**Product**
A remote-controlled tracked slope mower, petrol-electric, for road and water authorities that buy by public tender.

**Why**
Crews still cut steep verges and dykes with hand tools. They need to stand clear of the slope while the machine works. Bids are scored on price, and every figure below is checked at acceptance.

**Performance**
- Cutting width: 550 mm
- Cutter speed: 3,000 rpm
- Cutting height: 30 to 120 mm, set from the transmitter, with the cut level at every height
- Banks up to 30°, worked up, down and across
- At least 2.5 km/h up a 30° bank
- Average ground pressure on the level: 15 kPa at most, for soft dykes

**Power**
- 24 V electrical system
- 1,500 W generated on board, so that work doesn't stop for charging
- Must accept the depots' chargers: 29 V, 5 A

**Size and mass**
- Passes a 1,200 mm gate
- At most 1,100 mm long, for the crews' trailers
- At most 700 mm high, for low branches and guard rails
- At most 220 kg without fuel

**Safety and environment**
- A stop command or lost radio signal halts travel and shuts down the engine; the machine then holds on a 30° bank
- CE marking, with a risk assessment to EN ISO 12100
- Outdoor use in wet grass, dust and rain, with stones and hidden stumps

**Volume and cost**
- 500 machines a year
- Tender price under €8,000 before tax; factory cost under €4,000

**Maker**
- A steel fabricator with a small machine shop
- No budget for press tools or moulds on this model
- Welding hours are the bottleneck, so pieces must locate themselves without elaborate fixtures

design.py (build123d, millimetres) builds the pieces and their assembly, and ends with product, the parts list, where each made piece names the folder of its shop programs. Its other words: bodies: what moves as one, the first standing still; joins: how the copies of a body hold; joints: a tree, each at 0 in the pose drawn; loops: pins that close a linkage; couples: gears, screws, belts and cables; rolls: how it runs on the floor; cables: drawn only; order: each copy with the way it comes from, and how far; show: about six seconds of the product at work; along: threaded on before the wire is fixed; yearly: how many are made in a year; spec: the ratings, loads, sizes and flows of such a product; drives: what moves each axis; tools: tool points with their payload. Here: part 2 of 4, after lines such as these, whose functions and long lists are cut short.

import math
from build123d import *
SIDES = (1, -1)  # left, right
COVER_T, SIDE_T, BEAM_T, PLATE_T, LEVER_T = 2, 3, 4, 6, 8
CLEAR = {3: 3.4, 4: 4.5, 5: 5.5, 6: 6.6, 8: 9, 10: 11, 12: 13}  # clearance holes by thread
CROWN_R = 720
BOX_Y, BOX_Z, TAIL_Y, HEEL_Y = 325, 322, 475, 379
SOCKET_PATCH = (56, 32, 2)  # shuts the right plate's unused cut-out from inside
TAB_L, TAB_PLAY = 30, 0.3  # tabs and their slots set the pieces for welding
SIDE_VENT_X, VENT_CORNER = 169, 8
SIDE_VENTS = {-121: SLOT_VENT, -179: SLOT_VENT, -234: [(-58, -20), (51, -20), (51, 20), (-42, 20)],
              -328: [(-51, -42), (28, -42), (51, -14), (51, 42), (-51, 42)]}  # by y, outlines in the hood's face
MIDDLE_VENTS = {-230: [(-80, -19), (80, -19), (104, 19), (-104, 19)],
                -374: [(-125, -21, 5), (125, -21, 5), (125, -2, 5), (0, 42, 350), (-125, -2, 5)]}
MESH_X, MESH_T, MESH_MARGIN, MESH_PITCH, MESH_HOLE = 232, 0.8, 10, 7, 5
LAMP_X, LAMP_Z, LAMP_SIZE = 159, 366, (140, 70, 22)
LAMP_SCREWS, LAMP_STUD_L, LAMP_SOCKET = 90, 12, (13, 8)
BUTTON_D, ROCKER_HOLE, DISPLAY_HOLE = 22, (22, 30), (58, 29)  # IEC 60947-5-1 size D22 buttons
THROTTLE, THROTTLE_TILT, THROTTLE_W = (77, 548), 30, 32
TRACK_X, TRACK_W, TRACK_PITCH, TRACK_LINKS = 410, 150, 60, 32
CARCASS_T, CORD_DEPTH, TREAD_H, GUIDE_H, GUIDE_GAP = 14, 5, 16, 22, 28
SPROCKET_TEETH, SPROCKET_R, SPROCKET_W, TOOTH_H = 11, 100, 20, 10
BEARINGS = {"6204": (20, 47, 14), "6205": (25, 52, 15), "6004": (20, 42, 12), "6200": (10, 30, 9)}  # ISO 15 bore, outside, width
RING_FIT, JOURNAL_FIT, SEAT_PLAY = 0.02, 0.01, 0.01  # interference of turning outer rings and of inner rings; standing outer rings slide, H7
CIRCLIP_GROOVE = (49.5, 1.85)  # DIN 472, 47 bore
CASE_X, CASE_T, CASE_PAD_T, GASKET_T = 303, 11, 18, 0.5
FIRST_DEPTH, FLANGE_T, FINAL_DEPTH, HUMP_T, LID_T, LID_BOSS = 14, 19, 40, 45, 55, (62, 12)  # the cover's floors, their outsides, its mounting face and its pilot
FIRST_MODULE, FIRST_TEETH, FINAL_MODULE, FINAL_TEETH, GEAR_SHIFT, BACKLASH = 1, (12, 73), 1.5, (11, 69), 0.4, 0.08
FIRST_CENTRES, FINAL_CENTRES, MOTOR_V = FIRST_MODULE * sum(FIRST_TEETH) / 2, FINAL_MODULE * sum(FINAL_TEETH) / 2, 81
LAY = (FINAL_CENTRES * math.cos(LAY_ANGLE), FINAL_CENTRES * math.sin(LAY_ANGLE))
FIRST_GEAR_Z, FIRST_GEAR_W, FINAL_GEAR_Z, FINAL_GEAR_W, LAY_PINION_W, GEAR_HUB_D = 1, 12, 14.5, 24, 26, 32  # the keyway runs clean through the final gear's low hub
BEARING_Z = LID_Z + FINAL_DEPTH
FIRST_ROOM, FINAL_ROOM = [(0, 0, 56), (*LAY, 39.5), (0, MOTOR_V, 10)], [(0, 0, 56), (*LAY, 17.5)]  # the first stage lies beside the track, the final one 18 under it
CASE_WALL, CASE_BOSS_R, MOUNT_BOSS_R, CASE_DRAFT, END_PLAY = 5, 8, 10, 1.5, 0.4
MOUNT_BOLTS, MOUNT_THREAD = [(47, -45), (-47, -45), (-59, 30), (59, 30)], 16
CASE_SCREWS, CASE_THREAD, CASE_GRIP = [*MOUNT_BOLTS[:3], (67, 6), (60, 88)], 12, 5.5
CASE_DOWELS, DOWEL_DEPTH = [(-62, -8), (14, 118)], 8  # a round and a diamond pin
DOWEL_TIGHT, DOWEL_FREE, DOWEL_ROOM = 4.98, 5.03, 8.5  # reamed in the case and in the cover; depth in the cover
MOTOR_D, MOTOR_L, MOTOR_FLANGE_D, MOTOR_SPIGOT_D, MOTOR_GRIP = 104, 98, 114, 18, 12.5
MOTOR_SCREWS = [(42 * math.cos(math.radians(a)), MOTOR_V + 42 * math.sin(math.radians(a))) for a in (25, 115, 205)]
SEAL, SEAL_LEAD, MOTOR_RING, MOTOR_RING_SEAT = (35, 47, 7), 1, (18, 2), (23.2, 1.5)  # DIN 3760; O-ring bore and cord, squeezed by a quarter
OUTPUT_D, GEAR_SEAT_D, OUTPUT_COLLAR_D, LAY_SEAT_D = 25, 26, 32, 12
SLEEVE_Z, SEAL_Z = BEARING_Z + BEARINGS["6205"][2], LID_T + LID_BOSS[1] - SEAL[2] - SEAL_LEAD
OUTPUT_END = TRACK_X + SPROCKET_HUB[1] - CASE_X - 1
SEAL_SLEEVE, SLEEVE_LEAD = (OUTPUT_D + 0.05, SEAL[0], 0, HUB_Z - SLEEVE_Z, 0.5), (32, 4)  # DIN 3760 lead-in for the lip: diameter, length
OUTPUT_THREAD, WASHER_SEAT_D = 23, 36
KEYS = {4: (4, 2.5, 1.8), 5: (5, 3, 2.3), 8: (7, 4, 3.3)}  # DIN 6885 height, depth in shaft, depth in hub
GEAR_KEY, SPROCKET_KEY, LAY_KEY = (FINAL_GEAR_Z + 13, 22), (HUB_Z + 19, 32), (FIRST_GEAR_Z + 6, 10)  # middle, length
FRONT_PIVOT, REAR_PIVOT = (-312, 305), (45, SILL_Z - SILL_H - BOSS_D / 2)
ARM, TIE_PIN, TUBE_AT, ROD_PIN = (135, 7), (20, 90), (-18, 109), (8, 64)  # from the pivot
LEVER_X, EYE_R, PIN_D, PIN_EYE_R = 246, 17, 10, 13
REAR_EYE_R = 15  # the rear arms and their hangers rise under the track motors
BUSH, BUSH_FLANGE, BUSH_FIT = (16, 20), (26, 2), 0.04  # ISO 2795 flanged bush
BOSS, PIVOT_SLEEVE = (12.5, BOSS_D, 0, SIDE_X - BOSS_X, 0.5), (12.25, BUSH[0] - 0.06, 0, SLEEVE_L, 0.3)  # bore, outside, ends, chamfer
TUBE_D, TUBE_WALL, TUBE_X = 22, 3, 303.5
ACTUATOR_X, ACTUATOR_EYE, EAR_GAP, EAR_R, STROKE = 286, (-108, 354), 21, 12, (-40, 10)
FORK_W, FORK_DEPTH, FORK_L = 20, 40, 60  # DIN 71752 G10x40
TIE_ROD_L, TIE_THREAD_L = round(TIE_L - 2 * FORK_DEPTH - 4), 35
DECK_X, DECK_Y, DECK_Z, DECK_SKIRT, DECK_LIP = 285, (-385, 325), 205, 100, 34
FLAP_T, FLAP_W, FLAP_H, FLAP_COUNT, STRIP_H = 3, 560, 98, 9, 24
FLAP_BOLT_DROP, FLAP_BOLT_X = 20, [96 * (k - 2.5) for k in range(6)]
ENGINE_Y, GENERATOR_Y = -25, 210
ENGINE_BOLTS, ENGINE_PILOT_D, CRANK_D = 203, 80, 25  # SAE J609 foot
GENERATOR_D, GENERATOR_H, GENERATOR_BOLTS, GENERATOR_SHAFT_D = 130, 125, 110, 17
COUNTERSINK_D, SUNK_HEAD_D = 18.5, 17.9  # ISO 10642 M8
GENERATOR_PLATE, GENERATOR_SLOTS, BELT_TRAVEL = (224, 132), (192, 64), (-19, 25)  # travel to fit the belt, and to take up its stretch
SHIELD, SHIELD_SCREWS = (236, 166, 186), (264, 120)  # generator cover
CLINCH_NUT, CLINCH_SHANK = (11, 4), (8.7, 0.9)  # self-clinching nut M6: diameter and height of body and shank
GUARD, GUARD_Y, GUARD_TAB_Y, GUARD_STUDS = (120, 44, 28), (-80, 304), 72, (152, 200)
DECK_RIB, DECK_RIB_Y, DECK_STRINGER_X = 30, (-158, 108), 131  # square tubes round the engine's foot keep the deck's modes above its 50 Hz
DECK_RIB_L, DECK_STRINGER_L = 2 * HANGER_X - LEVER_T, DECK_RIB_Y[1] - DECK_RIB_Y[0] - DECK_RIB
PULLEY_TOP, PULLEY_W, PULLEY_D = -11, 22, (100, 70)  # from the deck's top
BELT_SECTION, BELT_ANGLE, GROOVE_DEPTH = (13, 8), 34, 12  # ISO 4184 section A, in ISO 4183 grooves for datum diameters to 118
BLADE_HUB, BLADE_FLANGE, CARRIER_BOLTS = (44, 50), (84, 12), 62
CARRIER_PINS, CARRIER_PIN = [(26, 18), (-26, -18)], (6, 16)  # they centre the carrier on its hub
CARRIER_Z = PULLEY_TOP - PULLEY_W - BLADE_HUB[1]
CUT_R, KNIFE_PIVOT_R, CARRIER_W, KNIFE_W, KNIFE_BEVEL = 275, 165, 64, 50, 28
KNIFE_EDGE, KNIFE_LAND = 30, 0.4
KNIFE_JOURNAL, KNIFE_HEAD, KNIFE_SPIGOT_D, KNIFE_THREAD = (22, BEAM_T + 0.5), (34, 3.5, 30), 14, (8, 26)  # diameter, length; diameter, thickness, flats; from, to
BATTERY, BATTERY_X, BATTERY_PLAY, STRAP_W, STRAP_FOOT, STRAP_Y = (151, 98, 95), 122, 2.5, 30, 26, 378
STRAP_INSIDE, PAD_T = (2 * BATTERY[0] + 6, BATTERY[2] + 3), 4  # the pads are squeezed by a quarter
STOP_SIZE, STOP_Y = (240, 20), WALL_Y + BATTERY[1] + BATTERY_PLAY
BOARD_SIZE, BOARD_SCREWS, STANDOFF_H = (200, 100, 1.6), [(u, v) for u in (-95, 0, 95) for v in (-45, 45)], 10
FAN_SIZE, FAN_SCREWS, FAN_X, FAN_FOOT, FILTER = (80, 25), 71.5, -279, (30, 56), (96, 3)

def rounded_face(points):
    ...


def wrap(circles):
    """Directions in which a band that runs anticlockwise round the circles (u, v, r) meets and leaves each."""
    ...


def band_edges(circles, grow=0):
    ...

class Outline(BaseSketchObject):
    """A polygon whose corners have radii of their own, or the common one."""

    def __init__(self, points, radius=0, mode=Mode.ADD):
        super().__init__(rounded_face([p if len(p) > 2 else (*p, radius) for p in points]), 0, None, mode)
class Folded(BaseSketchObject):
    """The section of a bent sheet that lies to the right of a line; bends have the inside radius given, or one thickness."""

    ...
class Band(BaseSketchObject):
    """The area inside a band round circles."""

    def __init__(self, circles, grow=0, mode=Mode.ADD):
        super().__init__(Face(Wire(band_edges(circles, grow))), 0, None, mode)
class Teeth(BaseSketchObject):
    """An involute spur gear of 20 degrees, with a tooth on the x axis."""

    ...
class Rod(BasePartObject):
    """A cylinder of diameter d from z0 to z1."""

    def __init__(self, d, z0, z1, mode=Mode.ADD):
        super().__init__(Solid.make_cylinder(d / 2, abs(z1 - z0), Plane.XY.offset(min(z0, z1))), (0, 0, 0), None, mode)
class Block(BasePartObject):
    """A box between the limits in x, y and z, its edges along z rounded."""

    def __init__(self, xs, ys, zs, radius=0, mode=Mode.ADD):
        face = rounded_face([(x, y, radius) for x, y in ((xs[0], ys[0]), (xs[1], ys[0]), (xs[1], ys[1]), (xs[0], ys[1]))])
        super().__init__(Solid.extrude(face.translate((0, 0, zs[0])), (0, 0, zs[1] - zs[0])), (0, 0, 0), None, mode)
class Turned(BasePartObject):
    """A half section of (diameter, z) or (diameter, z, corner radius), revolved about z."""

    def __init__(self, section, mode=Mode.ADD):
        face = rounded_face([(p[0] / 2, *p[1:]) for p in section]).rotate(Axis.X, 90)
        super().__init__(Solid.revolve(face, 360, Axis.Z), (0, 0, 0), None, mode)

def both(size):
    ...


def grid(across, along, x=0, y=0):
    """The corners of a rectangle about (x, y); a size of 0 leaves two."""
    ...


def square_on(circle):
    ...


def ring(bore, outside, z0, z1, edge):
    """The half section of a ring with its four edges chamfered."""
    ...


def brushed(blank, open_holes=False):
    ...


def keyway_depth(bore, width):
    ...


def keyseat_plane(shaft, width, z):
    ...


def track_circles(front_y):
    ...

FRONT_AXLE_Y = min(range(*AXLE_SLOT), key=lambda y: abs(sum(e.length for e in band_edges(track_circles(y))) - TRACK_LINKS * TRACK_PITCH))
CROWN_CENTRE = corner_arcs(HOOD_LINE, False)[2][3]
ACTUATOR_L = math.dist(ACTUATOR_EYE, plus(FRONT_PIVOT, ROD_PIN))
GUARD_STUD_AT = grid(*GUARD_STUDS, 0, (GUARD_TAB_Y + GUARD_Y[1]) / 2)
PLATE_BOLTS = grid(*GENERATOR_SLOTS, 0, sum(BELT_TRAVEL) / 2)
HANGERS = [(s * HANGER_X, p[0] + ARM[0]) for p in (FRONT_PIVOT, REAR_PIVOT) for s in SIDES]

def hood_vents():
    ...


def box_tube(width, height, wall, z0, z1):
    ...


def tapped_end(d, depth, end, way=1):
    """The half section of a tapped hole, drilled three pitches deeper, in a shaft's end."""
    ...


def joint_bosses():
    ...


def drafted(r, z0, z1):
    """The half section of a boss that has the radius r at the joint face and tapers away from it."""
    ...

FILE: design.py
def gear_case_casting(stock=0):
    """The case before milling; stock lies on the joint face and on the pads at its back."""
    lean, back = math.tan(math.radians(CASE_DRAFT)), -CASE_PAD_T - stock
    with BuildPart() as casting:
        with BuildSketch(Plane.XY.offset(stock)):
            Band(FIRST_ROOM, CASE_WALL + stock * lean)
        extrude(amount=-CASE_T - stock, taper=CASE_DRAFT)
        for u, v, r in joint_bosses():
            with Locations((u, v)):
                Turned([point[:2] for point in drafted(r, stock, -CASE_T)])
        with BuildSketch(Plane.XY.offset(-CASE_T)):
            Band([(0, 0, 28), (*LAY, 22)])
        extrude(amount=back + CASE_T, taper=10)
        with Locations((0, MOTOR_V)):
            Turned([point[:2] for point in drafted(MOTOR_FLANGE_D / 2, stock, back)])
    return casting.part


def bearing_seat(number, face, way, play=0):
    """The half section of a seat sunk from a face, relieved under the inner ring."""
    _, outside, width = BEARINGS[number]
    floor = face + way * (width + play)
    return [(0, face - way * 2), (outside + 1, face - way * 2), (outside + 1, face), (outside + SEAT_PLAY, face + way * 0.5),
            (outside + SEAT_PLAY, floor), (outside - 5, floor), (outside - 5, floor + way), (0, floor + way)]


def dowel_hole(d, face, floor):
    """The half section of a blind reamed hole, drilled 1 deeper."""
    way = math.copysign(1, floor - face)
    return [(0, face), (d, face), (d, floor), (4.8, floor), (4.8, floor + way), (0, floor + way * 2.44)]


def make_gear_case():
    with BuildPart() as case:
        add(gear_case_casting())
        Turned(bearing_seat("6004", 0, -1, END_PLAY), Mode.SUBTRACT)
        with Locations(LAY):
            Turned(bearing_seat("6200", 0, -1, END_PLAY), Mode.SUBTRACT)
        with Locations((0, MOTOR_V)):
            Rod(MOTOR_SPIGOT_D, -CASE_PAD_T, 0, Mode.SUBTRACT)
            Rod(MOTOR_RING_SEAT[0], -CASE_PAD_T, MOTOR_RING_SEAT[1] - CASE_PAD_T, Mode.SUBTRACT)
        for d, places, top in ((CLEAR[6], MOTOR_SCREWS, 0), (CLEAR[5], CASE_SCREWS, 0), (10, CASE_SCREWS, -CASE_GRIP)):
            with Locations(*places):
                Rod(d, -CASE_PAD_T, top, Mode.SUBTRACT)
        with Locations(*CASE_DOWELS):
            Turned(dowel_hole(DOWEL_TIGHT, 0, -DOWEL_DEPTH), Mode.SUBTRACT)
    return case.part


def gear_room(stock):
    """The room for both stages, from the cover's raw joint face."""
    with BuildPart() as room:
        for outline, depth in ((FIRST_ROOM, FIRST_DEPTH), (FINAL_ROOM, FINAL_DEPTH)):
            with BuildSketch(Plane.XY.offset(-stock)):
                Band(outline, stock * math.tan(math.radians(CASE_DRAFT)))
            extrude(amount=depth + stock, taper=CASE_DRAFT)
    return room.part


def gear_cover_casting(stock=0):
    """The cover before milling; stock lies on both faces and round the pilot."""
    lean, top, (boss, rise) = math.tan(math.radians(CASE_DRAFT)), LID_T + stock, LID_BOSS
    with BuildPart() as casting:
        for room, height in ((FIRST_ROOM, FLANGE_T), (FINAL_ROOM, HUMP_T)):
            with BuildSketch(Plane.XY.offset(-stock)):
                Band(room, CASE_WALL + stock * lean)
            extrude(amount=height + stock, taper=CASE_DRAFT)
        with Locations((0, MOTOR_V)):
            Turned(drafted(MOTOR_FLANGE_D / 2, -stock, FLANGE_T))
        with BuildSketch(Plane.XY.offset(HUMP_T)):
            Band([(0, 0, 36), (*LAY, 20.5)])
        extrude(amount=top - HUMP_T, taper=3)
        for u, v, r in joint_bosses() + [(*MOUNT_BOLTS[3], MOUNT_BOSS_R)]:
            with Locations((u, v)):
                Turned([point[:2] for point in drafted(r, -stock, top if r == MOUNT_BOSS_R else FLANGE_T)])
        Turned([(0, HUMP_T), (boss + 2 * stock + 1.5 * (stock > 0), HUMP_T), (boss + 2 * stock, top + rise), (0, top + rise)])
        add(gear_room(stock), mode=Mode.SUBTRACT)
    return casting.part


def seal_lead_d():
    return SEAL[1] + 2 * SEAL_LEAD * math.tan(math.radians(30))


def make_gear_cover():
    (_, outside, width), top = BEARINGS["6205"], LID_T + LID_BOSS[1]
    shoulder, passage = FINAL_DEPTH + width, SEAL[1] - 3
    with BuildPart() as cover:
        add(gear_cover_casting())
        Turned([(0, FINAL_DEPTH), (outside + 1, FINAL_DEPTH), (outside + SEAT_PLAY, FINAL_DEPTH + 0.5), (outside + SEAT_PLAY, shoulder), (passage, shoulder),
                (passage, SEAL_Z), (SEAL[1], SEAL_Z), (SEAL[1], top - SEAL_LEAD), (seal_lead_d(), top), (0, top)], Mode.SUBTRACT)
        with Locations(LAY):
            Turned(bearing_seat("6200", FINAL_DEPTH, 1), Mode.SUBTRACT)
        with Locations(*MOUNT_BOLTS):
            Turned(tapped_end(8, MOUNT_THREAD, LID_T), Mode.SUBTRACT)
        with Locations(*CASE_SCREWS):
            Turned(tapped_end(5, CASE_THREAD, 0, -1), Mode.SUBTRACT)
        with Locations(*MOTOR_SCREWS):
            Rod(CLEAR[6], 0, FLANGE_T, Mode.SUBTRACT)
            Rod(11, MOTOR_GRIP, FLANGE_T, Mode.SUBTRACT)
        with Locations(*CASE_DOWELS):
            Turned(dowel_hole(DOWEL_FREE, 0, DOWEL_ROOM), Mode.SUBTRACT)
    return cover.part


def make_case_gasket():
    with BuildPart() as gasket:
        with BuildSketch():
            Band(FIRST_ROOM, CASE_WALL)
            for u, v, r in joint_bosses() + [(0, MOTOR_V, MOTOR_FLANGE_D / 2)]:
                with Locations((u, v)):
                    Circle(r)
            Band(FIRST_ROOM, mode=Mode.SUBTRACT)
            for d, places in ((CLEAR[5], CASE_SCREWS + CASE_DOWELS), (CLEAR[6], MOTOR_SCREWS)):
                with Locations(*places):
                    Circle(d / 2, mode=Mode.SUBTRACT)
        extrude(amount=GASKET_T)
    return gasket.part


def tip_diameter(module, teeth, shift):
    return module * (teeth + 2 + 2 * shift)


def keyed_gear(module, teeth, bore, key, width, hub=0):
    length = width + hub
    with BuildPart() as gear:
        with BuildSketch():
            Teeth(module, teeth, -GEAR_SHIFT)
        extrude(amount=width)
        if hub:
            Rod(GEAR_HUB_D, width, length)
        Turned([(0, 0), (bore + 1, 0), (bore, 0.5), (bore, length - 0.5), (bore + 1, length), (0, length)], Mode.SUBTRACT)
        Block((0, keyway_depth(bore, key)), both(key), (0, length), mode=Mode.SUBTRACT)
    return gear.part


def make_first_gear():
    return keyed_gear(FIRST_MODULE, FIRST_TEETH[1], LAY_SEAT_D, 4, FIRST_GEAR_W)


def make_final_gear():
    return keyed_gear(FINAL_MODULE, FINAL_TEETH[1], GEAR_SEAT_D, 8, FINAL_GEAR_W, BEARING_Z - FINAL_GEAR_Z - FINAL_GEAR_W)


def layshaft_section():
    journal, width = BEARINGS["6200"][0] + JOURNAL_FIT, BEARINGS["6200"][2]
    pinion, seat, tip = FIRST_GEAR_Z + FIRST_GEAR_W, LAY_SEAT_D + 0.02, tip_diameter(FINAL_MODULE, FINAL_TEETH[0], GEAR_SHIFT)
    return [(journal - 1, -width), (journal, 0.5 - width), (journal, 0), (seat - 0.6, 0), (seat, 0.5),
            (seat, pinion), (tip, pinion), (tip, pinion + LAY_PINION_W), (LAY_SEAT_D + 1, pinion + LAY_PINION_W), (LAY_SEAT_D + 1, BEARING_Z),
            (journal, BEARING_Z), (journal, BEARING_Z + width - 0.5), (journal - 1, BEARING_Z + width)]


def make_layshaft():
    section, pinion = layshaft_section(), FIRST_GEAR_Z + FIRST_GEAR_W
    with BuildPart() as shaft:
        Turned([(0, section[0][1]), *section[:6], (section[8][0], pinion), *section[8:], (0, section[-1][1])])
        with BuildSketch(Plane.XY.offset(pinion)):
            Teeth(FINAL_MODULE, FINAL_TEETH[0], GEAR_SHIFT)
        extrude(amount=LAY_PINION_W)
        with BuildSketch(keyseat_plane(LAY_SEAT_D, 4, LAY_KEY[0])):
            SlotOverall(LAY_KEY[1], 4)
        extrude(amount=4, mode=Mode.SUBTRACT)
    return shaft.part


def output_shaft_section():
    journal, width, gear, seat, end = BEARINGS["6004"][0] + JOURNAL_FIT, BEARINGS["6004"][2], GEAR_SEAT_D + 0.03, OUTPUT_D + JOURNAL_FIT, OUTPUT_D - 0.02
    return [(journal - 1, -width), (journal, 0.5 - width), (journal, 0), (26, 0), (26, 2), (OUTPUT_COLLAR_D, 2), (OUTPUT_COLLAR_D, FINAL_GEAR_Z),
            (gear, FINAL_GEAR_Z), (gear, BEARING_Z - 2), (seat, BEARING_Z - 0.5), (seat, SLEEVE_Z), (end, SLEEVE_Z + 1), (end, OUTPUT_END - 0.5), (OUTPUT_D - 1, OUTPUT_END)]


def make_output_shaft():
    section = output_shaft_section()
    with BuildPart() as shaft:
        Turned([(0, section[0][1]), *section, (0, OUTPUT_END)])
        Turned(tapped_end(10, OUTPUT_THREAD, OUTPUT_END), Mode.SUBTRACT)
        for d, (z, length), turn in ((GEAR_SEAT_D, GEAR_KEY, 0), (OUTPUT_D, SPROCKET_KEY, 0), (OUTPUT_D, SPROCKET_KEY, 180)):
            with BuildSketch(Plane(Rot(0, 0, turn) * keyseat_plane(d, 8, z).location)):
                SlotOverall(length, 8)
            extrude(amount=8, mode=Mode.SUBTRACT)
    return shaft.part


def make_seal_sleeve():
    (d, length), (_, outside, _, end, _) = SLEEVE_LEAD, SEAL_SLEEVE
    with BuildPart() as sleeve:
        Turned(ring(*SEAL_SLEEVE))
        Turned([(d, end), (outside, end - length), (outside, end)], Mode.SUBTRACT)
    return sleeve.part


# Deck lift
def crank(with_tube, arm_r):
    upright = [(0, 0, EYE_R), (*TIE_PIN, PIN_EYE_R)] + [(*TUBE_AT, EYE_R + 2)] * with_tube
    with BuildPart() as lever:
        with BuildSketch() as outline:
            Band([(0, 0, EYE_R + 2), (*ARM, arm_r)])
            Band(upright)
            fillet(outline.vertices().sort_by_distance((20, 20, 0))[0], 20)
            for d, places in ((BUSH[1], [(0, 0)]), (CLEAR[12], [ARM]), (PIN_D + 0.2, [TIE_PIN])) + ((TUBE_D + 0.3, [TUBE_AT]),) * with_tube:
                with Locations(*places):
                    Circle(d / 2, mode=Mode.SUBTRACT)
        extrude(amount=LEVER_T / 2, both=True)
    return lever.part


def make_front_crank():
    return crank(True, EYE_R)


def make_rear_crank():
    return crank(False, REAR_EYE_R)


def make_actuator_ear():
    with BuildPart() as ear:
        with BuildSketch():
            Band([(*ROD_PIN, EAR_R), (*TUBE_AT, EYE_R + 1)])
            for d, place in ((PIN_D + 0.3, ROD_PIN), (TUBE_D + 0.3, TUBE_AT)):
                with Locations(place):
                    Circle(d / 2, mode=Mode.SUBTRACT)
        extrude(amount=PLATE_T / 2, both=True)
    return ear.part


def make_cross_tube():
    with BuildPart() as tube:
        Rod(TUBE_D, -TUBE_X, TUBE_X)
        Rod(TUBE_D - 2 * TUBE_WALL, -TUBE_X, TUBE_X, Mode.SUBTRACT)
    return tube.part


def make_pivot_sleeve():
    with BuildPart() as sleeve:
        Turned(ring(*PIVOT_SLEEVE))
    return sleeve.part


def make_tie_rod():
    with BuildPart() as rod:
        Turned([(0, 0), (8, 0), (10, 1), (10, TIE_ROD_L - 1), (8, TIE_ROD_L), (0, TIE_ROD_L)])
    return rod.part


# Deck: its pieces are drawn from the deck's top face
def deck_blank():
    bend, (front, rear) = 2 * BEAM_T, DECK_Y
    with BuildPart() as deck:
        with BuildSketch(Plane.XZ.offset(-rear + bend + 2)):
            Folded([(-DECK_X, -DECK_SKIRT), (-DECK_X, 0), (DECK_X, 0), (DECK_X, -DECK_SKIRT)], BEAM_T)
        extrude(amount=rear - front - 2 * bend - 4)
        with BuildSketch(Plane.YZ):
            Folded([(front, -DECK_LIP), (front, 0), (rear, 0), (rear, -DECK_LIP)], BEAM_T)
        extrude(amount=DECK_X - bend - 2, both=True)
        with BuildSketch():
            with Locations((0, GENERATOR_Y + sum(BELT_TRAVEL) / 2)):  # the generator's plate covers it over all its travel
                SlotCenterToCenter(BELT_TRAVEL[1] - BELT_TRAVEL[0], 26, rotation=90)
            with Locations(*HANGERS):
                Rectangle(LEVER_T + TAB_PLAY, TAB_L + TAB_PLAY)
            for d, places in ((ENGINE_PILOT_D + 1, [(0, ENGINE_Y)]), (CLINCH_SHANK[0], grid(*SHIELD_SCREWS, 0, GENERATOR_Y)), (6, GUARD_STUD_AT),
                              (CLEAR[8], [(x, y + ENGINE_Y) for x, y in square_on(ENGINE_BOLTS)] + [(x, y + GENERATOR_Y) for x, y in PLATE_BOLTS])):
                with Locations(*places):
                    Circle(d / 2)
        extrude(amount=-BEAM_T, mode=Mode.SUBTRACT)
        with Locations(Plane.XZ), Locations(*[(x, -FLAP_BOLT_DROP) for x in FLAP_BOLT_X]):
            Rod(CLEAR[6], -front, -rear, Mode.SUBTRACT)
    return deck.part


def make_deck():
    return brushed(deck_blank())


def hanger(pivot, eye_r):
    foot = DECK_Z - pivot[1] - ARM[1]
    with BuildPart() as lug:
        with BuildSketch():
            Band([(0, 0, eye_r), (-40, foot + 4, 4), (40, foot + 4, 4)])
            with Locations((0, foot)):
                Rectangle(TAB_L, 2 * BEAM_T)
            Circle(BUSH[1] / 2, mode=Mode.SUBTRACT)
        extrude(amount=LEVER_T / 2, both=True)
    return lug.part


def make_front_hanger():
    return hanger(FRONT_PIVOT, EYE_R + 2)


def make_rear_hanger():
    return hanger(REAR_PIVOT, REAR_EYE_R)


def make_deck_rib():
    return box_tube(DECK_RIB, DECK_RIB, COVER_T, *both(DECK_RIB_L))


def make_deck_stringer():
    return box_tube(DECK_RIB, DECK_RIB, COVER_T, *both(DECK_STRINGER_L))


def make_flap_curtain():
    top, slit_top, slit = STRIP_H / 2 + 3, -STRIP_H / 2 - 1, 3
    with BuildPart() as curtain:
        with BuildSketch():
            with Locations((0, top - FLAP_H / 2)):
                RectangleRounded(FLAP_W, FLAP_H, 2)
            with Locations((0, slit_top - FLAP_H / 2)), GridLocations(FLAP_W / FLAP_COUNT, 0, FLAP_COUNT - 1, 1):
                SlotOverall(FLAP_H, slit, rotation=90, mode=Mode.SUBTRACT)
            with Locations(*[(x, 0) for x in FLAP_BOLT_X]):
                Circle(3.5, mode=Mode.SUBTRACT)
        extrude(amount=FLAP_T)
    return curtain.part


def flap_strip_blank():
    with BuildPart() as strip:
        Block(both(FLAP_W), both(STRIP_H), (0, SIDE_T), 2)
        with Locations(*[(x, 0) for x in FLAP_BOLT_X]):
            Rod(7, 0, SIDE_T, Mode.SUBTRACT)
    return strip.part


def make_flap_strip():
    return brushed(flap_strip_blank())


def belt_guard_blank():
    """A tray that meets the deck all round; its four corner reliefs drain it."""
    (width, depth, tab), (front, rear) = GUARD, GUARD_Y
    half, top, bend = width / 2, -BEAM_T, 2 * COVER_T
    corner, floor = bend + 1, top - depth
    with BuildPart() as guard:
        with BuildSketch(Plane.XZ.offset(-rear)):
            Folded([(half + tab, top - COVER_T), (half, top - COVER_T), (half, floor), (-half, floor), (-half, top - COVER_T), (-half - tab, top - COVER_T)], COVER_T)
        extrude(amount=rear - front)
        Block(both(2 * width), (front, GUARD_TAB_Y), (top - corner, 0), mode=Mode.SUBTRACT)
        with Locations(*grid(width - COVER_T, 0)):
            Block(both(COVER_T), (front - corner, GUARD_TAB_Y - COVER_T), (floor + corner, top))
            Block(both(COVER_T), (rear, rear + corner), (floor + corner, top - corner))
        with BuildSketch(Plane.YZ):
            Folded([(rear + corner, top), (rear + corner, floor), (front - corner, floor), (front - corner, top)], COVER_T)
        extrude(amount=half - corner, both=True)
        for y in (front - corner, rear + corner - COVER_T):
            Block(both(width - bend - 1.4), (y, y + COVER_T), (floor + corner, top))
        with Locations((0, ENGINE_Y)):
            Rod(BLADE_HUB[0] + 6, floor, top, Mode.SUBTRACT)
        with Locations(*GUARD_STUD_AT):
            Rod(7.5, top - COVER_T, top, Mode.SUBTRACT)
    return guard.part


def make_belt_guard():
    return brushed(belt_guard_blank())


def generator_plate_blank():
    with BuildPart() as plate:
        with BuildSketch():
            RectangleRounded(*GENERATOR_PLATE, 10)
            Circle(20.25, mode=Mode.SUBTRACT)
            with Locations(*square_on(GENERATOR_BOLTS)):
                Circle(CLEAR[8] / 2, mode=Mode.SUBTRACT)
            with Locations(*grid(*GENERATOR_SLOTS)):
                SlotCenterToCenter(BELT_TRAVEL[1] - BELT_TRAVEL[0], CLEAR[8], rotation=90, mode=Mode.SUBTRACT)
        extrude(amount=PLATE_T)
    return plate.part


def make_generator_plate():
    with BuildPart() as plate:
        add(generator_plate_blank())
        with Locations(*square_on(GENERATOR_BOLTS)):
            Turned([(0, 0), (COUNTERSINK_D, 0), (0, COUNTERSINK_D / 2)], Mode.SUBTRACT)
    return plate.part


def generator_cover_blank():
    (width, length, height), foot = SHIELD, 26
    half = width / 2
    with BuildPart() as cover:
        with BuildSketch(Plane.XZ):
            Folded([(-half - foot, COVER_T), (-half, COVER_T), (-half, height), (half, height), (half, COVER_T), (half + foot, COVER_T)], COVER_T)
        extrude(amount=length / 2, both=True)
        with BuildSketch(Plane.YZ), Locations((0, height - 60)), GridLocations(16, 0, 8, 1):
            SlotOverall(60, 6, rotation=90)
        extrude(amount=half, both=True, mode=Mode.SUBTRACT)
        with Locations(*grid(*SHIELD_SCREWS)):
            Rod(CLEAR[6], 0, COVER_T, Mode.SUBTRACT)
    return cover.part


def make_generator_cover():
    return brushed(generator_cover_blank())


def groove_half_width(depth):
    return BELT_SECTION[0] / 2 - depth * math.tan(math.radians(BELT_ANGLE / 2))


def pulley(d, bore, key):
    middle, mouth, root = -PULLEY_W / 2, groove_half_width(0), groove_half_width(GROOVE_DEPTH)
    with BuildPart() as wheel:
        Turned(ring(bore, d, -PULLEY_W, 0, 0.5))
        Turned([(d, middle + mouth), (d - 2 * GROOVE_DEPTH, middle + root), (d - 2 * GROOVE_DEPTH, middle - root), (d, middle - mouth)], Mode.SUBTRACT)
        Block((0, keyway_depth(bore, key)), both(key), (-PULLEY_W, 0), mode=Mode.SUBTRACT)
    return wheel.part


def make_engine_pulley():
    return pulley(PULLEY_D[0], CRANK_D, 8)


def make_generator_pulley():
    return pulley(PULLEY_D[1], GENERATOR_SHAFT_D, 5)


def blade_hub_outside():
    (d, length), (flange, thick) = BLADE_HUB, BLADE_FLANGE
    return [(d - 1, length), (d, length - 0.5), (d, thick, 2), (flange - 1, thick), (flange, thick - 0.5), (flange, 0.5), (flange - 1, 0)]


def make_blade_hub():
    length = BLADE_HUB[1]
    with BuildPart() as hub:
        Turned([*blade_hub_outside(), (CRANK_D + 1, 0), (CRANK_D, 0.5), (CRANK_D, length - 0.5), (CRANK_D + 1, length)])
        Block((0, keyway_depth(CRANK_D, 8)), both(8), (0, length), mode=Mode.SUBTRACT)
        with Locations(*grid(CARRIER_BOLTS, 0)):
            Rod(8, 0, BLADE_FLANGE[1], Mode.SUBTRACT)
        with Locations(*CARRIER_PINS):
            Rod(CARRIER_PIN[0], 0, BLADE_FLANGE[1], Mode.SUBTRACT)
    return hub.part


def blade_carrier_blank():
    with BuildPart() as carrier:
        with BuildSketch():
            Band([(-KNIFE_PIVOT_R, 0, KNIFE_W / 2), (0, 0, CARRIER_W / 2)])
            Band([(KNIFE_PIVOT_R, 0, KNIFE_W / 2), (0, 0, CARRIER_W / 2)])
            for d, places in ((CLEAR[10], [(0, 0)]), (CLEAR[8], grid(CARRIER_BOLTS, 0)), (CARRIER_PIN[0], CARRIER_PINS), (KNIFE_SPIGOT_D, grid(2 * KNIFE_PIVOT_R, 0))):
                with Locations(*places):
                    Circle(d / 2, mode=Mode.SUBTRACT)
        extrude(amount=-PLATE_T)
    return carrier.part


def make_blade_carrier():
    return brushed(blade_carrier_blank())


def knife_tip():
    return round(math.sqrt(CUT_R ** 2 - (KNIFE_W / 2) ** 2)) - KNIFE_PIVOT_R


def knife_blank():
    half, tip = KNIFE_W / 2, knife_tip()
    with BuildPart() as blank:
        with BuildSketch():
            Outline([(-half, -half, half), (tip, -half), (tip, half), (-half, half, half)])
            Circle(KNIFE_JOURNAL[0] / 2 + 0.2, mode=Mode.SUBTRACT)
        extrude(amount=BEAM_T)
    return blank.part

def make_knife():
    half, run = KNIFE_W / 2, (BEAM_T - KNIFE_LAND) / math.tan(math.radians(KNIFE_BEVEL))
    with BuildPart() as knife:
        add(knife_blank())
        with BuildSketch(Plane.YZ.offset(KNIFE_EDGE)):
            for hand in SIDES:
                Outline([(hand * half, KNIFE_LAND), (hand * half, BEAM_T), (hand * (half - run), BEAM_T)])
        extrude(amount=knife_tip(), mode=Mode.SUBTRACT)
    return knife.part


def knife_bolt_section():
    """From the thread's end to the head; its shoulder, at z = 0, bears on the carrier."""
    (journal, length), (head, thick, _), end, spigot_d = KNIFE_JOURNAL, KNIFE_HEAD, KNIFE_THREAD[1], KNIFE_SPIGOT_D - 0.06
    return [(10, end), (12, end - 1), (12, PLATE_T - 0.5), (spigot_d - 1, PLATE_T - 0.5), (spigot_d, PLATE_T - 1), (spigot_d, 0), (journal - 0.6, 0), (journal, -0.3),
            (journal, -length), (head, -length), (head, 1.5 - length - thick), (head - 3, -length - thick)]


def make_knife_bolt():
    section, (head, thick, flats) = knife_bolt_section(), KNIFE_HEAD
    with BuildPart() as bolt:
        Turned([(0, section[0][1]), *section, (0, section[-1][1])])
        with Locations(*grid(head + flats, 0)):
            Block(both(head), both(head), (section[-1][1], -KNIFE_JOURNAL[1]), mode=Mode.SUBTRACT)
    return bolt.part


def make_control_board():
    with BuildPart() as board:
        Block(both(BOARD_SIZE[0]), both(BOARD_SIZE[1]), (0, BOARD_SIZE[2]), 2)
        with Locations(*BOARD_SCREWS):
            Rod(3.2, 0, BOARD_SIZE[2], Mode.SUBTRACT)
    return board.part


# Fasteners: a screw's head bears on z = 0, nuts and washers stand on it
HEXAGONS = {4: (7, 2.8, 3.2, 5), 6: (10, 4, 5.2, 7), 8: (13, 5.3, 6.8, 9.2), 10: (16, 6.4, 8.4, 11.4), 12: (18, 7.5, 10.8, 14.4)}  # flats, head, nut, lock nut
BOLT_FLANGES = {6: (14, 1.4), 8: (18, 1.8), 10: (22, 2), 12: (26, 2.2)}  # DIN 6921
WELD_NUTS = {8: (14, 6.5), 12: (19, 10)}  # DIN 929 flats, height
PAN_HEADS = {3: (5.6, 2.4), 4: (8, 3.1), 5.5: (10.4, 4.5)}  # ISO 7045, ISO 7049
CAP_HEADS = {5: (8.5, 4), 6: (10, 5)}  # ISO 4762 head, key
WASHER_T = 2.5  # ISO 7089, M12
STUD_FLANGE, STUD_HOLE = (7.5, 0.8), 8  # ISO 13918 PT, M6


class Hexagon(BasePartObject):
    def __init__(self, flats, z0, z1, mode=Mode.ADD):
        corners = flats / math.cos(math.pi / 6)
        edge = 0.4 * (corners - flats)
        prism = Solid.extrude(rounded_face([(corners / 2 * math.cos(k * math.pi / 3), corners / 2 * math.sin(k * math.pi / 3)) for k in range(6)])
                              .translate((0, 0, z0)), (0, 0, z1 - z0))
        section = [(0, z0), (flats / 2 - 0.1, z0), (corners / 2 + 0.1, z0 + edge), (corners / 2 + 0.1, z1 - edge), (flats / 2 - 0.1, z1), (0, z1)]
        super().__init__((prism & Solid.revolve(rounded_face(section).rotate(Axis.X, 90), 360, Axis.Z)).solid(), (0, 0, 0), None, mode)


def shank(d, length):
    return [(0, -length), (d - 1, -length), (d, 0.5 - length), (d, 0), (0, 0)]


def make_hex_bolt(d, length):
    with BuildPart() as bolt:
        Turned(shank(d, length))
        Hexagon(HEXAGONS[d][0], 0, HEXAGONS[d][1])
    return bolt.part


def make_flange_bolt(d, length):
    (flats, head, *_), (flange, rim) = HEXAGONS[d], BOLT_FLANGES[d]
    with BuildPart() as bolt:
        Turned(shank(d, length)[:-1] + [(flange, 0), (flange, rim - 0.6), (flats - 1, rim + 0.6), (0, rim + 0.6)])
        Hexagon(flats, 0.4, head + rim + 0.6)
    return bolt.part


def make_cap_screw(d, length):
    head, key = CAP_HEADS[d]
    with BuildPart() as screw:
        Turned(shank(d, length)[:-1] + [(head, 0), (head, 0.9 * d), (0.9 * head, d), (0, d)])
        with BuildSketch(Plane.XY.offset(d)):
            RegularPolygon(key / 2, 6, major_radius=False)
        extrude(amount=-0.55 * d, mode=Mode.SUBTRACT)
    return screw.part


def make_sunk_screw(d, length):
    with BuildPart() as screw:
        Turned(shank(d, length)[:-2] + [(d, (d - SUNK_HEAD_D) / 2), (SUNK_HEAD_D, 0), (0, 0)])
        with BuildSketch():
            RegularPolygon(2.5, 6, major_radius=False)
        extrude(amount=-3.5, mode=Mode.SUBTRACT)
    return screw.part


def make_pan_screw(d, length):
    head, height = PAN_HEADS[d]
    with BuildPart() as screw:
        Turned(shank(d, length)[:-1] + [(head, 0), (head, height, 0.55 * height), (0, height)])
        with BuildSketch(Plane.XY.offset(height)), PolarLocations(0, 2, 0, 180):
            Rectangle(d, d / 5)
        extrude(amount=-height / 2, mode=Mode.SUBTRACT)
    return screw.part


def make_nut(d, locking=False):
    flats, _, height, top = HEXAGONS[d]
    with BuildPart() as nut:
        Hexagon(flats, 0, height)
        if locking:
            Turned([(0, height), (0.94 * flats, height), (0.8 * flats, top), (0, top)])
        Rod(d, 0, top, Mode.SUBTRACT)
    return nut.part


def make_weld_nut(d):
    flats, height = WELD_NUTS[d]
    with BuildPart() as nut:
        Hexagon(flats, 0, height)
        Rod(d, 0, height, Mode.SUBTRACT)
    return nut.part


def make_clinch_nut():
    with BuildPart() as nut:
        Rod(CLINCH_NUT[0], 0, CLINCH_NUT[1])
        Rod(CLINCH_SHANK[0], -CLINCH_SHANK[1], 0)
        Rod(6, -CLINCH_SHANK[1], CLINCH_NUT[1], Mode.SUBTRACT)
    return nut.part


def make_stud(length, d=4):
    with BuildPart() as stud:
        Turned([(0, 0), (d, 0), (d, length - 0.5), (d - 1, length), (0, length)])
    return stud.part


def make_weld_stud():
    with BuildPart() as stud:
        add(make_stud(12, 6))
        Rod(STUD_FLANGE[0], 0, STUD_FLANGE[1])
    return stud.part


def make_o_ring():
    bore, cord = MOTOR_RING
    with BuildPart() as seal:
        Torus((bore + cord) / 2, cord / 2)
    return seal.part


def make_washer(bore, outside, thickness):
    with BuildPart() as washer:
        Rod(outside, 0, thickness)
        Rod(bore, 0, thickness, Mode.SUBTRACT)
    return washer.part


def make_bearing_ring(number, outer):
    bore, outside, width = BEARINGS[number]
    race = bore + 0.32 * (outside - bore)
    with BuildPart() as bearing:
        Turned(ring(race + 0.6, outside, 0, width, 0.3) if outer else ring(bore, race, 0, width, 0.3))
    return bearing.part


def make_circlip():
    with BuildPart() as clip:
        Rod(CIRCLIP_GROOVE[0], 0, 1.75)
        with Locations((1, 0)):
            Rod(42.5, 0, 1.75, Mode.SUBTRACT)
        Block((0, 30), both(8), (0, 1.75), mode=Mode.SUBTRACT)
    return clip.part


def make_key(width, length):
    with BuildPart() as key:
        with BuildSketch():
            SlotOverall(length, width)
        extrude(amount=KEYS[width][0])
    return key.part


def make_dowel(d=5, length=16):
    with BuildPart() as dowel:
        Turned([(0, 0), (0.8 * d, 0), (d, 0.1 * d), (d, length - 0.1 * d), (0.8 * d, length), (0, length)])
    return dowel.part


def make_spring_pin():
    d, length = CARRIER_PIN
    with BuildPart() as pin:
        Turned(ring(0.6 * d, d + 0.04, 0, length, 0.4))
        Block((0, d), both(0.6), (0, length), mode=Mode.SUBTRACT)
    return pin.part


def make_diamond_pin():
    with BuildPart() as pin:
        add(make_dowel())
        with BuildSketch(Plane.XY.offset(DOWEL_DEPTH)):
            for hand in SIDES:
                Outline([(0, hand * 3.2), (hand * 1.9, 0), (0, -hand * 3.2), (hand * 3, -hand * 3.2), (hand * 3, hand * 3.2)])
        extrude(amount=DOWEL_DEPTH, mode=Mode.SUBTRACT)
    return pin.part


def make_clevis_pin(grip):
    groove = -grip - 0.3
    with BuildPart() as pin:
        Turned([(0, 3), (13, 3), (14, 2.5), (14, 0), (PIN_D - 0.05, 0), (PIN_D - 0.05, groove), (8, groove), (8, groove - 1.05),
                (PIN_D - 0.05, groove - 1.05), (PIN_D - 0.05, groove - 2.5), (PIN_D - 1, groove - 3), (0, groove - 3)])
    return pin.part


def make_e_clip():
    with BuildPart() as clip:
        with BuildSketch():
            Circle(8)
            Circle(4, mode=Mode.SUBTRACT)
            Outline([(0, -3.4), (9, -3.4), (9, 3.4), (0, 3.4)], mode=Mode.SUBTRACT)
        extrude(amount=1)
    return clip.part


def make_bush():
    with BuildPart() as bush:
        Turned([(BUSH[0], LEVER_T / 2 + BUSH_FLANGE[1]), (BUSH_FLANGE[0], LEVER_T / 2 + BUSH_FLANGE[1]), (BUSH_FLANGE[0], LEVER_T / 2),
                (BUSH[1] + BUSH_FIT, LEVER_T / 2), (BUSH[1] + BUSH_FIT, 0.5 - LEVER_T / 2), (BUSH[1] - 1, -LEVER_T / 2), (BUSH[0], -LEVER_T / 2)])
    return bush.part


def make_fork():
    with BuildPart() as fork:
        with BuildSketch(Plane.YZ):
            Outline([(-FORK_W / 2, -12, 9), (FORK_W / 2, -12, 9), (FORK_W / 2, FORK_L - 12), (-FORK_W / 2, FORK_L - 12)])
            Circle(PIN_D / 2, mode=Mode.SUBTRACT)
        extrude(amount=FORK_W / 2, both=True)
        Rod(18, FORK_L - 12, FORK_L)
        Block(both(FORK_W / 2), both(FORK_W), (-12, FORK_DEPTH), mode=Mode.SUBTRACT)
        Rod(10, FORK_DEPTH, FORK_L, Mode.SUBTRACT)
    return fork.part


def make_shaft_seal():
    bore, outside, width = SEAL[0] - 0.6, SEAL[1] + 0.2, SEAL[2]  # lip and rubber jacket as sold, before they are squeezed
    with BuildPart() as seal:
        Turned([(outside, 0), (outside, width), (bore, width), (bore, 1.5), (bore + 3, 1.5), (bore + 3, width - 2), (outside - 3, width - 2), (outside - 3, 0)])
    return seal.part


def make_grommet(hole, leads):
    """A closed rubber disc, pierced for each lead."""
    with BuildPart() as grommet:
        Turned([(0, -3), (hole + 6, -3, 2), (hole + 6, 0), (hole, 0), (hole, SIDE_T), (hole + 6, SIDE_T), (hole + 6, SIDE_T + 3, 2), (0, SIDE_T + 3)])
        for x, z, d in leads:
            with Locations((-x, z)):
                Rod(d, -3, SIDE_T + 3, Mode.SUBTRACT)
    return grommet.part


def make_vent_filter():
    with BuildPart() as pad:
        Block(both(FILTER[0]), both(FILTER[0]), (0, FILTER[1]), 3)
    return pad.part


def make_socket_patch():
    with BuildPart() as patch:
        Block(both(SOCKET_PATCH[0]), both(SOCKET_PATCH[1]), (0, SOCKET_PATCH[2]), 3)
    return patch.part


def make_tube_plug():
    bore = TUBE_D - 2 * TUBE_WALL
    ribs = [point for z in (-2, -5, -8) for point in ((bore - 1, z), (bore + 0.08, z), (bore + 0.08, z - 1), (bore - 1, z - 2))]
    with BuildPart() as plug:
        Turned([(0, 2), (TUBE_D, 2, 1), (TUBE_D, 0), (bore - 1, 0), *ribs, (bore - 4, -10), (bore - 4, 0), (0, 0)])
    return plug.part


def make_battery_pad():
    half, leg = STRAP_INSIDE[0] / 2, 30
    with BuildPart() as pad:
        with BuildSketch(Plane.XZ):
            Folded([(-half, -leg), (-half, 0), (half, 0), (half, -leg)], PAD_T, 0.5)
        extrude(amount=STRAP_W / 2, both=True)
    return pad.part


def make_stop_pad():
    with BuildPart() as pad:
        Block(both(STOP_SIZE[0] - 4), (4, STOP_SIZE[1] - 1), (0, PAD_T))
    return pad.part


# Track and track motor
def track_station(distance):
    """The plane on the cord line that far on from the sprocket's top: x along the track, z outward."""
    edges = band_edges(track_circles(FRONT_AXLE_Y))
    length = sum(e.length for e in edges)
    run = (distance * length / (TRACK_LINKS * TRACK_PITCH) + (math.pi / 2 - wrap(track_circles(FRONT_AXLE_Y))[0][0]) % math.tau * edges[0].radius) % length
    for edge in edges:
        if run <= edge.length:
            point, way = edge.position_at(run / edge.length), edge.tangent_at(run / edge.length)
            return Plane((0, point.X, point.Y), x_dir=(0, way.X, way.Y), z_dir=(0, way.Y, -way.X))
        run -= edge.length


def make_track():
    inside, outside, sunk, gap = -CORD_DEPTH, CARCASS_T - CORD_DEPTH, 5, GUIDE_GAP / 2
    flank = [(0, 14), (9, 7), (22, 10), (11, 31), (11, 42), (20, 53), (20, 74.5), (4, 74.5), (0, 67)]
    with BuildPart() as tread:
        with BuildSketch(Plane.XY.offset(outside - sunk)):
            Outline(flank + [(-u, w) for u, w in flank[-2:0:-1]])
        extrude(amount=TREAD_H + sunk, taper=11)
    with BuildPart() as guide:
        with BuildSketch(Plane.XY.offset(inside + 1)), Locations((0, gap + 9)):
            Rectangle(26, 18)
        extrude(amount=-GUIDE_H - 1, taper=12)
    links = [track_station(k * TRACK_PITCH) for k in range(TRACK_LINKS)]
    between = [track_station((k + 0.5) * TRACK_PITCH) for k in range(TRACK_LINKS)]
    with BuildPart() as track:
        with BuildSketch(Plane.YZ):
            Band(track_circles(FRONT_AXLE_Y), outside)
            Band(track_circles(FRONT_AXLE_Y), inside, Mode.SUBTRACT)
        extrude(amount=TRACK_W / 2, both=True)
        with Locations(*links):
            Block(both(28), both(SPROCKET_W + 1.5), (inside - 3, inside + TOOTH_H + 1), mode=Mode.SUBTRACT)
        with Locations(*links, *[p.location * Rot(0, 0, 180) for p in between]):
            add(tread.part)
        with Locations(*between, *[p.location * Rot(0, 0, 180) for p in between]):
            add(guide.part)
        Block(both(TRACK_W), both(2 * TAIL_Y), (-TREAD_H, 0), mode=Mode.SUBTRACT)  # the tread flattens on the ground
    return track.part


def make_track_motor():
    back, d = -MOTOR_L, MOTOR_D
    with BuildPart() as motor:
        Turned([(12.1, 5), (MOTOR_SPIGOT_D - 1, 5), (MOTOR_SPIGOT_D - 0.03, 4.5), (MOTOR_SPIGOT_D - 0.03, 0), (d, 0), (d, back + 14), (d + 4, back + 14),
                (d + 4, back, 4), (80, back), (80, back - 32, 4), (0, back - 32), (0, back - 26), (12.1, back - 26), (12.1, back + 10),
                (71, back + 10), (71, -12), (12.1, -12)])
        with Locations(*[(u, v - MOTOR_V) for u, v in MOTOR_SCREWS]):
            Rod(6, -14, 0, Mode.SUBTRACT)
    return motor.part


def make_motor_armature():
    back, pinion = -MOTOR_L, CASE_PAD_T + FIRST_GEAR_Z - 2
    with BuildPart() as armature:
        Turned([(0, back - 25), (12, back - 25), (12, back + 10.2), (32, back + 10.2), (32, back + 26), (70, back + 26, 3), (70, -15, 3), (20, -15),
                (20, -12.2), (12, -12.2), (12, pinion - 1), (10, pinion), (0, pinion)])
        with BuildSketch(Plane.XY.offset(pinion)):
            Teeth(FIRST_MODULE, FIRST_TEETH[0], GEAR_SHIFT)
        extrude(amount=FIRST_GEAR_W + 2)
    return armature.part


# Lift actuator: z runs from its rear eye along the rod
ACTUATOR_TUBE, ACTUATOR_CAP = 130, (34, 8)


def make_actuator():
    motor_v, housing, tube_end = 41, (12.5, 34), ACTUATOR_TUBE
    with BuildPart() as case:
        with BuildSketch(Plane.XY.offset(housing[0])), Locations((0, motor_v / 2)):
            RectangleRounded(39, motor_v + 40, 15)
        extrude(amount=housing[1] - housing[0])
        Block(both(36), both(38), (housing[1], tube_end), 10)
        with Locations((0, motor_v)):
            Turned([(0, housing[1]), (38, housing[1]), (38, 106, 4), (14, 106), (14, 110, 1), (0, 110)])
        with BuildSketch(Plane.YZ):
            Outline([(-10, -10, 9), (10, -10, 9), (10, housing[0]), (-10, housing[0])])
            Circle(PIN_D / 2, mode=Mode.SUBTRACT)
        extrude(amount=FORK_W / 2, both=True)
        Block(both(LEVER_T + 0.6), both(20), (-10, housing[0]), mode=Mode.SUBTRACT)
        Rod(20.1, ACTUATOR_L + STROKE[0] - 120, tube_end, Mode.SUBTRACT)
    return case.part


def make_actuator_cap():
    (d, length), start = ACTUATOR_CAP, ACTUATOR_TUBE
    with BuildPart() as cap:
        Turned([(20.1, start), (d, start), (d, start + length, 3), (20.1, start + length)])
    return cap.part


def make_actuator_rod():
    with BuildPart() as rod:
        Turned([(0, ACTUATOR_L - 120), (20, ACTUATOR_L - 120), (20, ACTUATOR_L + 10, 3), (0, ACTUATOR_L + 10)])
        with Locations(Plane.YZ), Locations((0, ACTUATOR_L)):
            Rod(PIN_D, -10, 10, Mode.SUBTRACT)
    return rod.part


# Engine: drawn from the middle of its foot, the cylinder toward -y
BLOCK_H, SHROUD_H, ENGINE_H, CRANK_END, FUEL_CAP = 128, 214, 264, CARRIER_Z + 2, (113, 96)
CRANK_KEY, GENERATOR_KEY = (PULLEY_TOP - 35, 56), (PULLEY_TOP - 10, 16)  # middle, length


def make_engine():
    with BuildPart() as engine:
        Turned([(0, -6), (ENGINE_PILOT_D, -6), (ENGINE_PILOT_D, 0), (226, 0), (226, 16, 3), (180, 20, 8), (176, BLOCK_H, 10), (0, BLOCK_H)])
        Block(both(76), (-196, -60), (44, 116), 4)
        with Locations(*[(0, -96 - 11 * k) for k in range(9)]):
            Block(both(112), both(4), (34, 124))
        with Locations(Plane.XZ), Locations((0, 80)):
            Block(both(104), both(92), (196, 228), 12)
            Block(both(84), both(70), (228, 256), 20)
        with Locations((-114, 48)):
            Turned([(0, 36), (56, 36, 4), (56, BLOCK_H), (0, BLOCK_H)])
        Block((-110, -70), (20, 56), (100, BLOCK_H))
        with Locations(*square_on(ENGINE_BOLTS)):
            Rod(8, 0, 15, Mode.SUBTRACT)
        Rod(30.1, -6, BLOCK_H, Mode.SUBTRACT)
    return engine.part


def make_crankshaft():
    with BuildPart() as shaft:
        Turned([(0, CRANK_END), (CRANK_D - 1, CRANK_END), (CRANK_D - 0.03, CRANK_END + 0.5), (CRANK_D - 0.03, PULLEY_TOP), (30, PULLEY_TOP),
                (30, BLOCK_H + 0.2), (60, BLOCK_H + 0.2), (60, BLOCK_H + 10), (160, BLOCK_H + 10), (160, BLOCK_H + 30), (0, BLOCK_H + 30)])
        Rod(10, CRANK_END, CRANK_END + 28, Mode.SUBTRACT)
        with BuildSketch(keyseat_plane(CRANK_D, 8, CRANK_KEY[0])):
            SlotOverall(CRANK_KEY[1], 8)
        extrude(amount=8, mode=Mode.SUBTRACT)
    return shaft.part


def make_engine_shroud():
    with BuildPart() as shroud:
        for z, r, nose, nose_r in ((BLOCK_H, 112, -150, 66), (SHROUD_H - 34, 112, -146, 62), (SHROUD_H, 100, -110, 50)):
            with BuildSketch(Plane.XY.offset(z)):
                Band([(0, 0, r), (0, nose, nose_r)])
        loft(ruled=True)
        Turned([(0, SHROUD_H), (190, SHROUD_H), (160, ENGINE_H, 8), (0, ENGINE_H)])
        Turned([(0, BLOCK_H), (170, BLOCK_H), (170, SHROUD_H), (150, ENGINE_H - 4), (0, ENGINE_H - 4)], Mode.SUBTRACT)
        with PolarLocations(80, 24):
            Block(both(36), both(7), (SHROUD_H + 8, ENGINE_H - 14), mode=Mode.SUBTRACT)
        with PolarLocations(57, 24):
            Block(both(26), both(6), (ENGINE_H - 5, ENGINE_H), mode=Mode.SUBTRACT)
        with Locations(Plane.YZ), Locations((-10, SHROUD_H + 20)):
            Rod(14, -125, -84)
        with Locations(Plane.XZ), Locations((-128, SHROUD_H + 20)):
            Rod(20, -28, 48)
    return shroud.part


def make_fuel_tank():
    with BuildPart() as tank:
        with BuildSketch(Plane.XY.offset(BLOCK_H)):
            Outline([(-60, 60), (60, -30), (168, -30, 14), (168, 146, 50), (-60, 146, 14)])
        extrude(amount=104)
        fillet(tank.edges().group_by(Axis.Z)[-1], 10)
        Rod(224, BLOCK_H, ENGINE_H, Mode.SUBTRACT)
        with Locations(FUEL_CAP):
            Turned([(0, 230), (44, 230), (44, 240), (66, 240), (66, 260, 5), (0, 260)])
        Block((50, 130), (30, 110), (BLOCK_H - 10, BLOCK_H))
        Rod(176.6, 0, BLOCK_H, Mode.SUBTRACT)
    return tank.part


def make_air_filter():
    with BuildPart() as box:
        Block((98, 168), (-236, -106), (52, 172), 14)
        fillet(box.edges().group_by(Axis.Z)[-1], 8)
        Block((52, 98), (-226, -198), (66, 108))
    return box.part


def make_muffler():
    with BuildPart() as muffler:
        Block((-166, -78), (-240, -96), (40, 122), 22)
        fillet(muffler.edges().group_by(Axis.Z)[-1], 12)
        Block((-90, -52), (-226, -198), (66, 100))
        # The level tailpipe ends in a spark arrester, whose holes let the gas out upward, to the hood's vents and away from the grass
        with BuildPart(Plane((-122, -240, 72), x_dir=(0, 0, 1), z_dir=(0, -1, 0))):
            Turned([(20, -2), (24, -2), (24, 12), (38, 12), (38, 46, 4), (0, 46), (0, 44), (34, 44), (34, 14), (20, 14)])
            with Locations(*[Rot(0, 0, angle) * Pos(0, 0, z) * Rot(0, 90, 0) for angle in range(-50, 51, 20) for z in range(19, 40, 6)]):
                Rod(4, 15, 20, Mode.SUBTRACT)
    return muffler.part


def make_generator():
    d, h = GENERATOR_D, GENERATOR_H
    with BuildPart() as case:
        Turned([(20.1, -5), (40, -5), (40, 0), (d, 0), (d, 22), (d - 6, 22), (d - 6, h - 30), (d, h - 30), (d, h, 10), (0, h), (0, h - 8), (20.1, h - 8),
                (20.1, h - 24), (91, h - 24), (91, 18), (20.1, 18)])
        with PolarLocations(d / 2, 16):
            Block(both(12), both(8), (h - 24, h), mode=Mode.SUBTRACT)
        with Locations(*square_on(GENERATOR_BOLTS)):
            Rod(8, 0, 15, Mode.SUBTRACT)
    return case.part


def make_generator_rotor():
    shoulder, h, d = PULLEY_TOP - PLATE_T, GENERATOR_H, GENERATOR_SHAFT_D - 0.03
    end = shoulder - PULLEY_W + 1
    with BuildPart() as rotor:
        Turned([(0, end), (d - 1, end), (d, end + 0.5), (d, shoulder), (20, shoulder), (20, 18.2), (90, 18.2, 3), (90, h - 24.2, 3), (20, h - 24.2), (20, h - 9), (0, h - 9)])
        Rod(8, end, end + 16, Mode.SUBTRACT)
        with BuildSketch(keyseat_plane(GENERATOR_SHAFT_D, 5, GENERATOR_KEY[0] - PLATE_T)):
            SlotOverall(GENERATOR_KEY[1], 5)
        extrude(amount=5, mode=Mode.SUBTRACT)
    return rotor.part


def make_belt():
    circles, depth = [(0, ENGINE_Y, PULLEY_D[0] / 2), (0, GENERATOR_Y, PULLEY_D[1] / 2)], BELT_SECTION[1]
    with BuildPart() as belt:
        for z, grow in ((-groove_half_width(0), 0), (-groove_half_width(depth), -depth), (groove_half_width(depth), -depth), (groove_half_width(0), 0)):
            with BuildSketch(Plane.XY.offset(z)):
                Band(circles, grow)
        inside = loft(ruled=True, mode=Mode.PRIVATE)
        with BuildSketch():
            Band(circles)
        extrude(amount=groove_half_width(0), both=True)
        add(inside, mode=Mode.SUBTRACT)
    return belt.part


# Fittings and electrics
def make_vent_mesh():
    outer, inner = CROWN_R - COVER_T, CROWN_R - COVER_T - MESH_T
    angle = lambda y: math.asin((y - CROWN_CENTRE.X) / CROWN_R)
    first, last = angle(min(MIDDLE_VENTS)) - (21 + MESH_MARGIN) / CROWN_R, angle(max(SIDE_VENTS)) + (20 + MESH_MARGIN) / CROWN_R
    arc = lambda r: [(CROWN_CENTRE.X + r * math.sin(a), CROWN_CENTRE.Y + r * math.cos(a)) for a in (first, (first + last) / 2, last)]
    with BuildPart() as mesh:
        with BuildSketch(Plane.YZ):
            with BuildLine():
                near, far = ThreePointArc(*arc(outer)), ThreePointArc(*arc(inner))
                Line(near @ 0, far @ 0)
                Line(near @ 1, far @ 1)
            make_face()
        extrude(amount=MESH_X, both=True)
        openings = []  # the mesh is drawn open only behind the vents
        for plane, outline in hood_vents():
            vent = rounded_face([p if len(p) > 2 else (*p, VENT_CORNER) for p in outline])
            openings += [plane.location * Pos(u * MESH_PITCH, v * MESH_PITCH) for u in range(-18, 19) for v in range(-6, 7)
                         if vent.is_inside((u * MESH_PITCH, v * MESH_PITCH))]
        with Locations(*openings):
            Block(both(MESH_HOLE), both(MESH_HOLE), both(16), mode=Mode.SUBTRACT)
    return mesh.part


def make_lamp():
    length, width, depth = LAMP_SIZE
    with BuildPart() as lamp:
        with BuildSketch():
            RectangleRounded(length, width, 26)
        extrude(amount=depth, taper=8)
        fillet(lamp.edges().group_by(Axis.Z)[-1], 4)
        Block(both(length - 30), both(width - 26), (13, depth), 12, Mode.SUBTRACT)
        with Locations(*grid(LAMP_SCREWS, 0)):
            Turned(shank(6, LAMP_STUD_L))
        Rod(LAMP_SOCKET[0], -LAMP_SOCKET[1], 0)
    return lamp.part


def make_lamp_lens():
    length, width, depth = LAMP_SIZE
    with BuildPart() as lens:
        Block(both(length - 30), both(width - 26), (13, depth + 1), 12)
        with GridLocations(14, 18, 6, 2):
            Turned([(0, depth), (10, depth), (10, depth + 3.5, 2.2), (0, depth + 3.5)])
    return lens.part


def make_throttle():
    with BuildPart() as housing:
        with BuildSketch():
            Outline([(-43, -40, 16), (43, -40, 16), (43, 27, 34), (-43, 27, 34)])
        extrude(amount=THROTTLE_W)
        fillet(housing.edges().group_by(Axis.Z)[-1], 4)
        with BuildSketch(Plane.XY.offset(THROTTLE_W / 2)):
            Outline([(-13, -13), (13, -13), (43, 27), (-43, 27)])
        extrude(amount=2, both=True, mode=Mode.SUBTRACT)
        with Locations((0, -16), (0, -27)):
            Block(both(60), both(3), (THROTTLE_W - 1, THROTTLE_W), mode=Mode.SUBTRACT)
        Turned([(52, THROTTLE_W), (52, THROTTLE_W - 1), (48, THROTTLE_W - 1), (48, THROTTLE_W)], Mode.SUBTRACT)
        with Locations(Plane.YZ), Locations((-28, THROTTLE_W / 2)):
            Rod(9, 36, 52)
        Rod(CLEAR[6], 0, THROTTLE_W, Mode.SUBTRACT)
    return housing.part


def make_throttle_lever():
    grip = 78
    with BuildPart() as lever:
        with BuildSketch():
            Band([(0, 0, 11), (0, 50, 6)])
            Circle(3.1, mode=Mode.SUBTRACT)
        extrude(amount=2, both=True)
        Block(both(15), (44, grip), both(17), 3)
        with Locations((0, grip)):
            Turned([(0, -30), (18, -30, 5), (18, 30, 5), (0, 30)])
    return lever.part


def make_button(bezel, height, depth):
    with BuildPart() as button:
        Turned([(0, height + 1), (bezel - 8, height + 1, 0.8), (bezel - 8, height - 1), (bezel - 6, height - 1), (bezel - 6, height), (bezel, height, 1.5),
                (bezel, 0), (BUTTON_D, 0), (BUTTON_D, -14), (BUTTON_D - 3, -14), (BUTTON_D - 3, -depth), (0, -depth)])
        with Locations(*grid(10, 0)):
            Block(both(0.8), both(4.8), (-depth - 7, -depth))
    return button.part


def make_button_nut():
    with BuildPart() as nut:
        Hexagon(27, 0, 5)
        Rod(BUTTON_D, 0, 5, Mode.SUBTRACT)
    return nut.part


def snap_in_case(hole, bezel, height, depth):
    """A case that snaps into a panel's hole by two barbs."""
    across, along = hole[0] - 0.2, hole[1] - 0.2
    with BuildPart() as case:
        Block(both(hole[0] + bezel), both(hole[1] + bezel), (0, height), 1.5)
        Block(both(across), both(along), (-depth, 0))
        with BuildSketch(Plane.XZ):
            Outline([(-across / 2 - 0.6, -COVER_T), (-across / 2, -COVER_T - 6), (across / 2, -COVER_T - 6), (across / 2 + 0.6, -COVER_T)])
        extrude(amount=along / 4, both=True)
        with Locations(*grid(10, 0)):
            Block(both(0.8), both(6.3), (-depth - 8, -depth))
    return case.part


def make_lamp_switch():
    with BuildPart() as switch:
        add(snap_in_case(ROCKER_HOLE, 3, 2.5, 20))
        with BuildSketch(Plane.YZ):
            Outline([(-12, 2), (12, 2), (12, 9, 1), (0, 5, 20), (-12, 4)])
        extrude(amount=9, both=True)
    return switch.part


def make_charge_display():
    with BuildPart() as display:
        add(snap_in_case(DISPLAY_HOLE, 5, 4, 18))
        Block(both(40), (-3, 7), (3, 4), 1, Mode.SUBTRACT)
        with Locations((16, -9)):
            Rod(5, 4, 5)
    return display.part
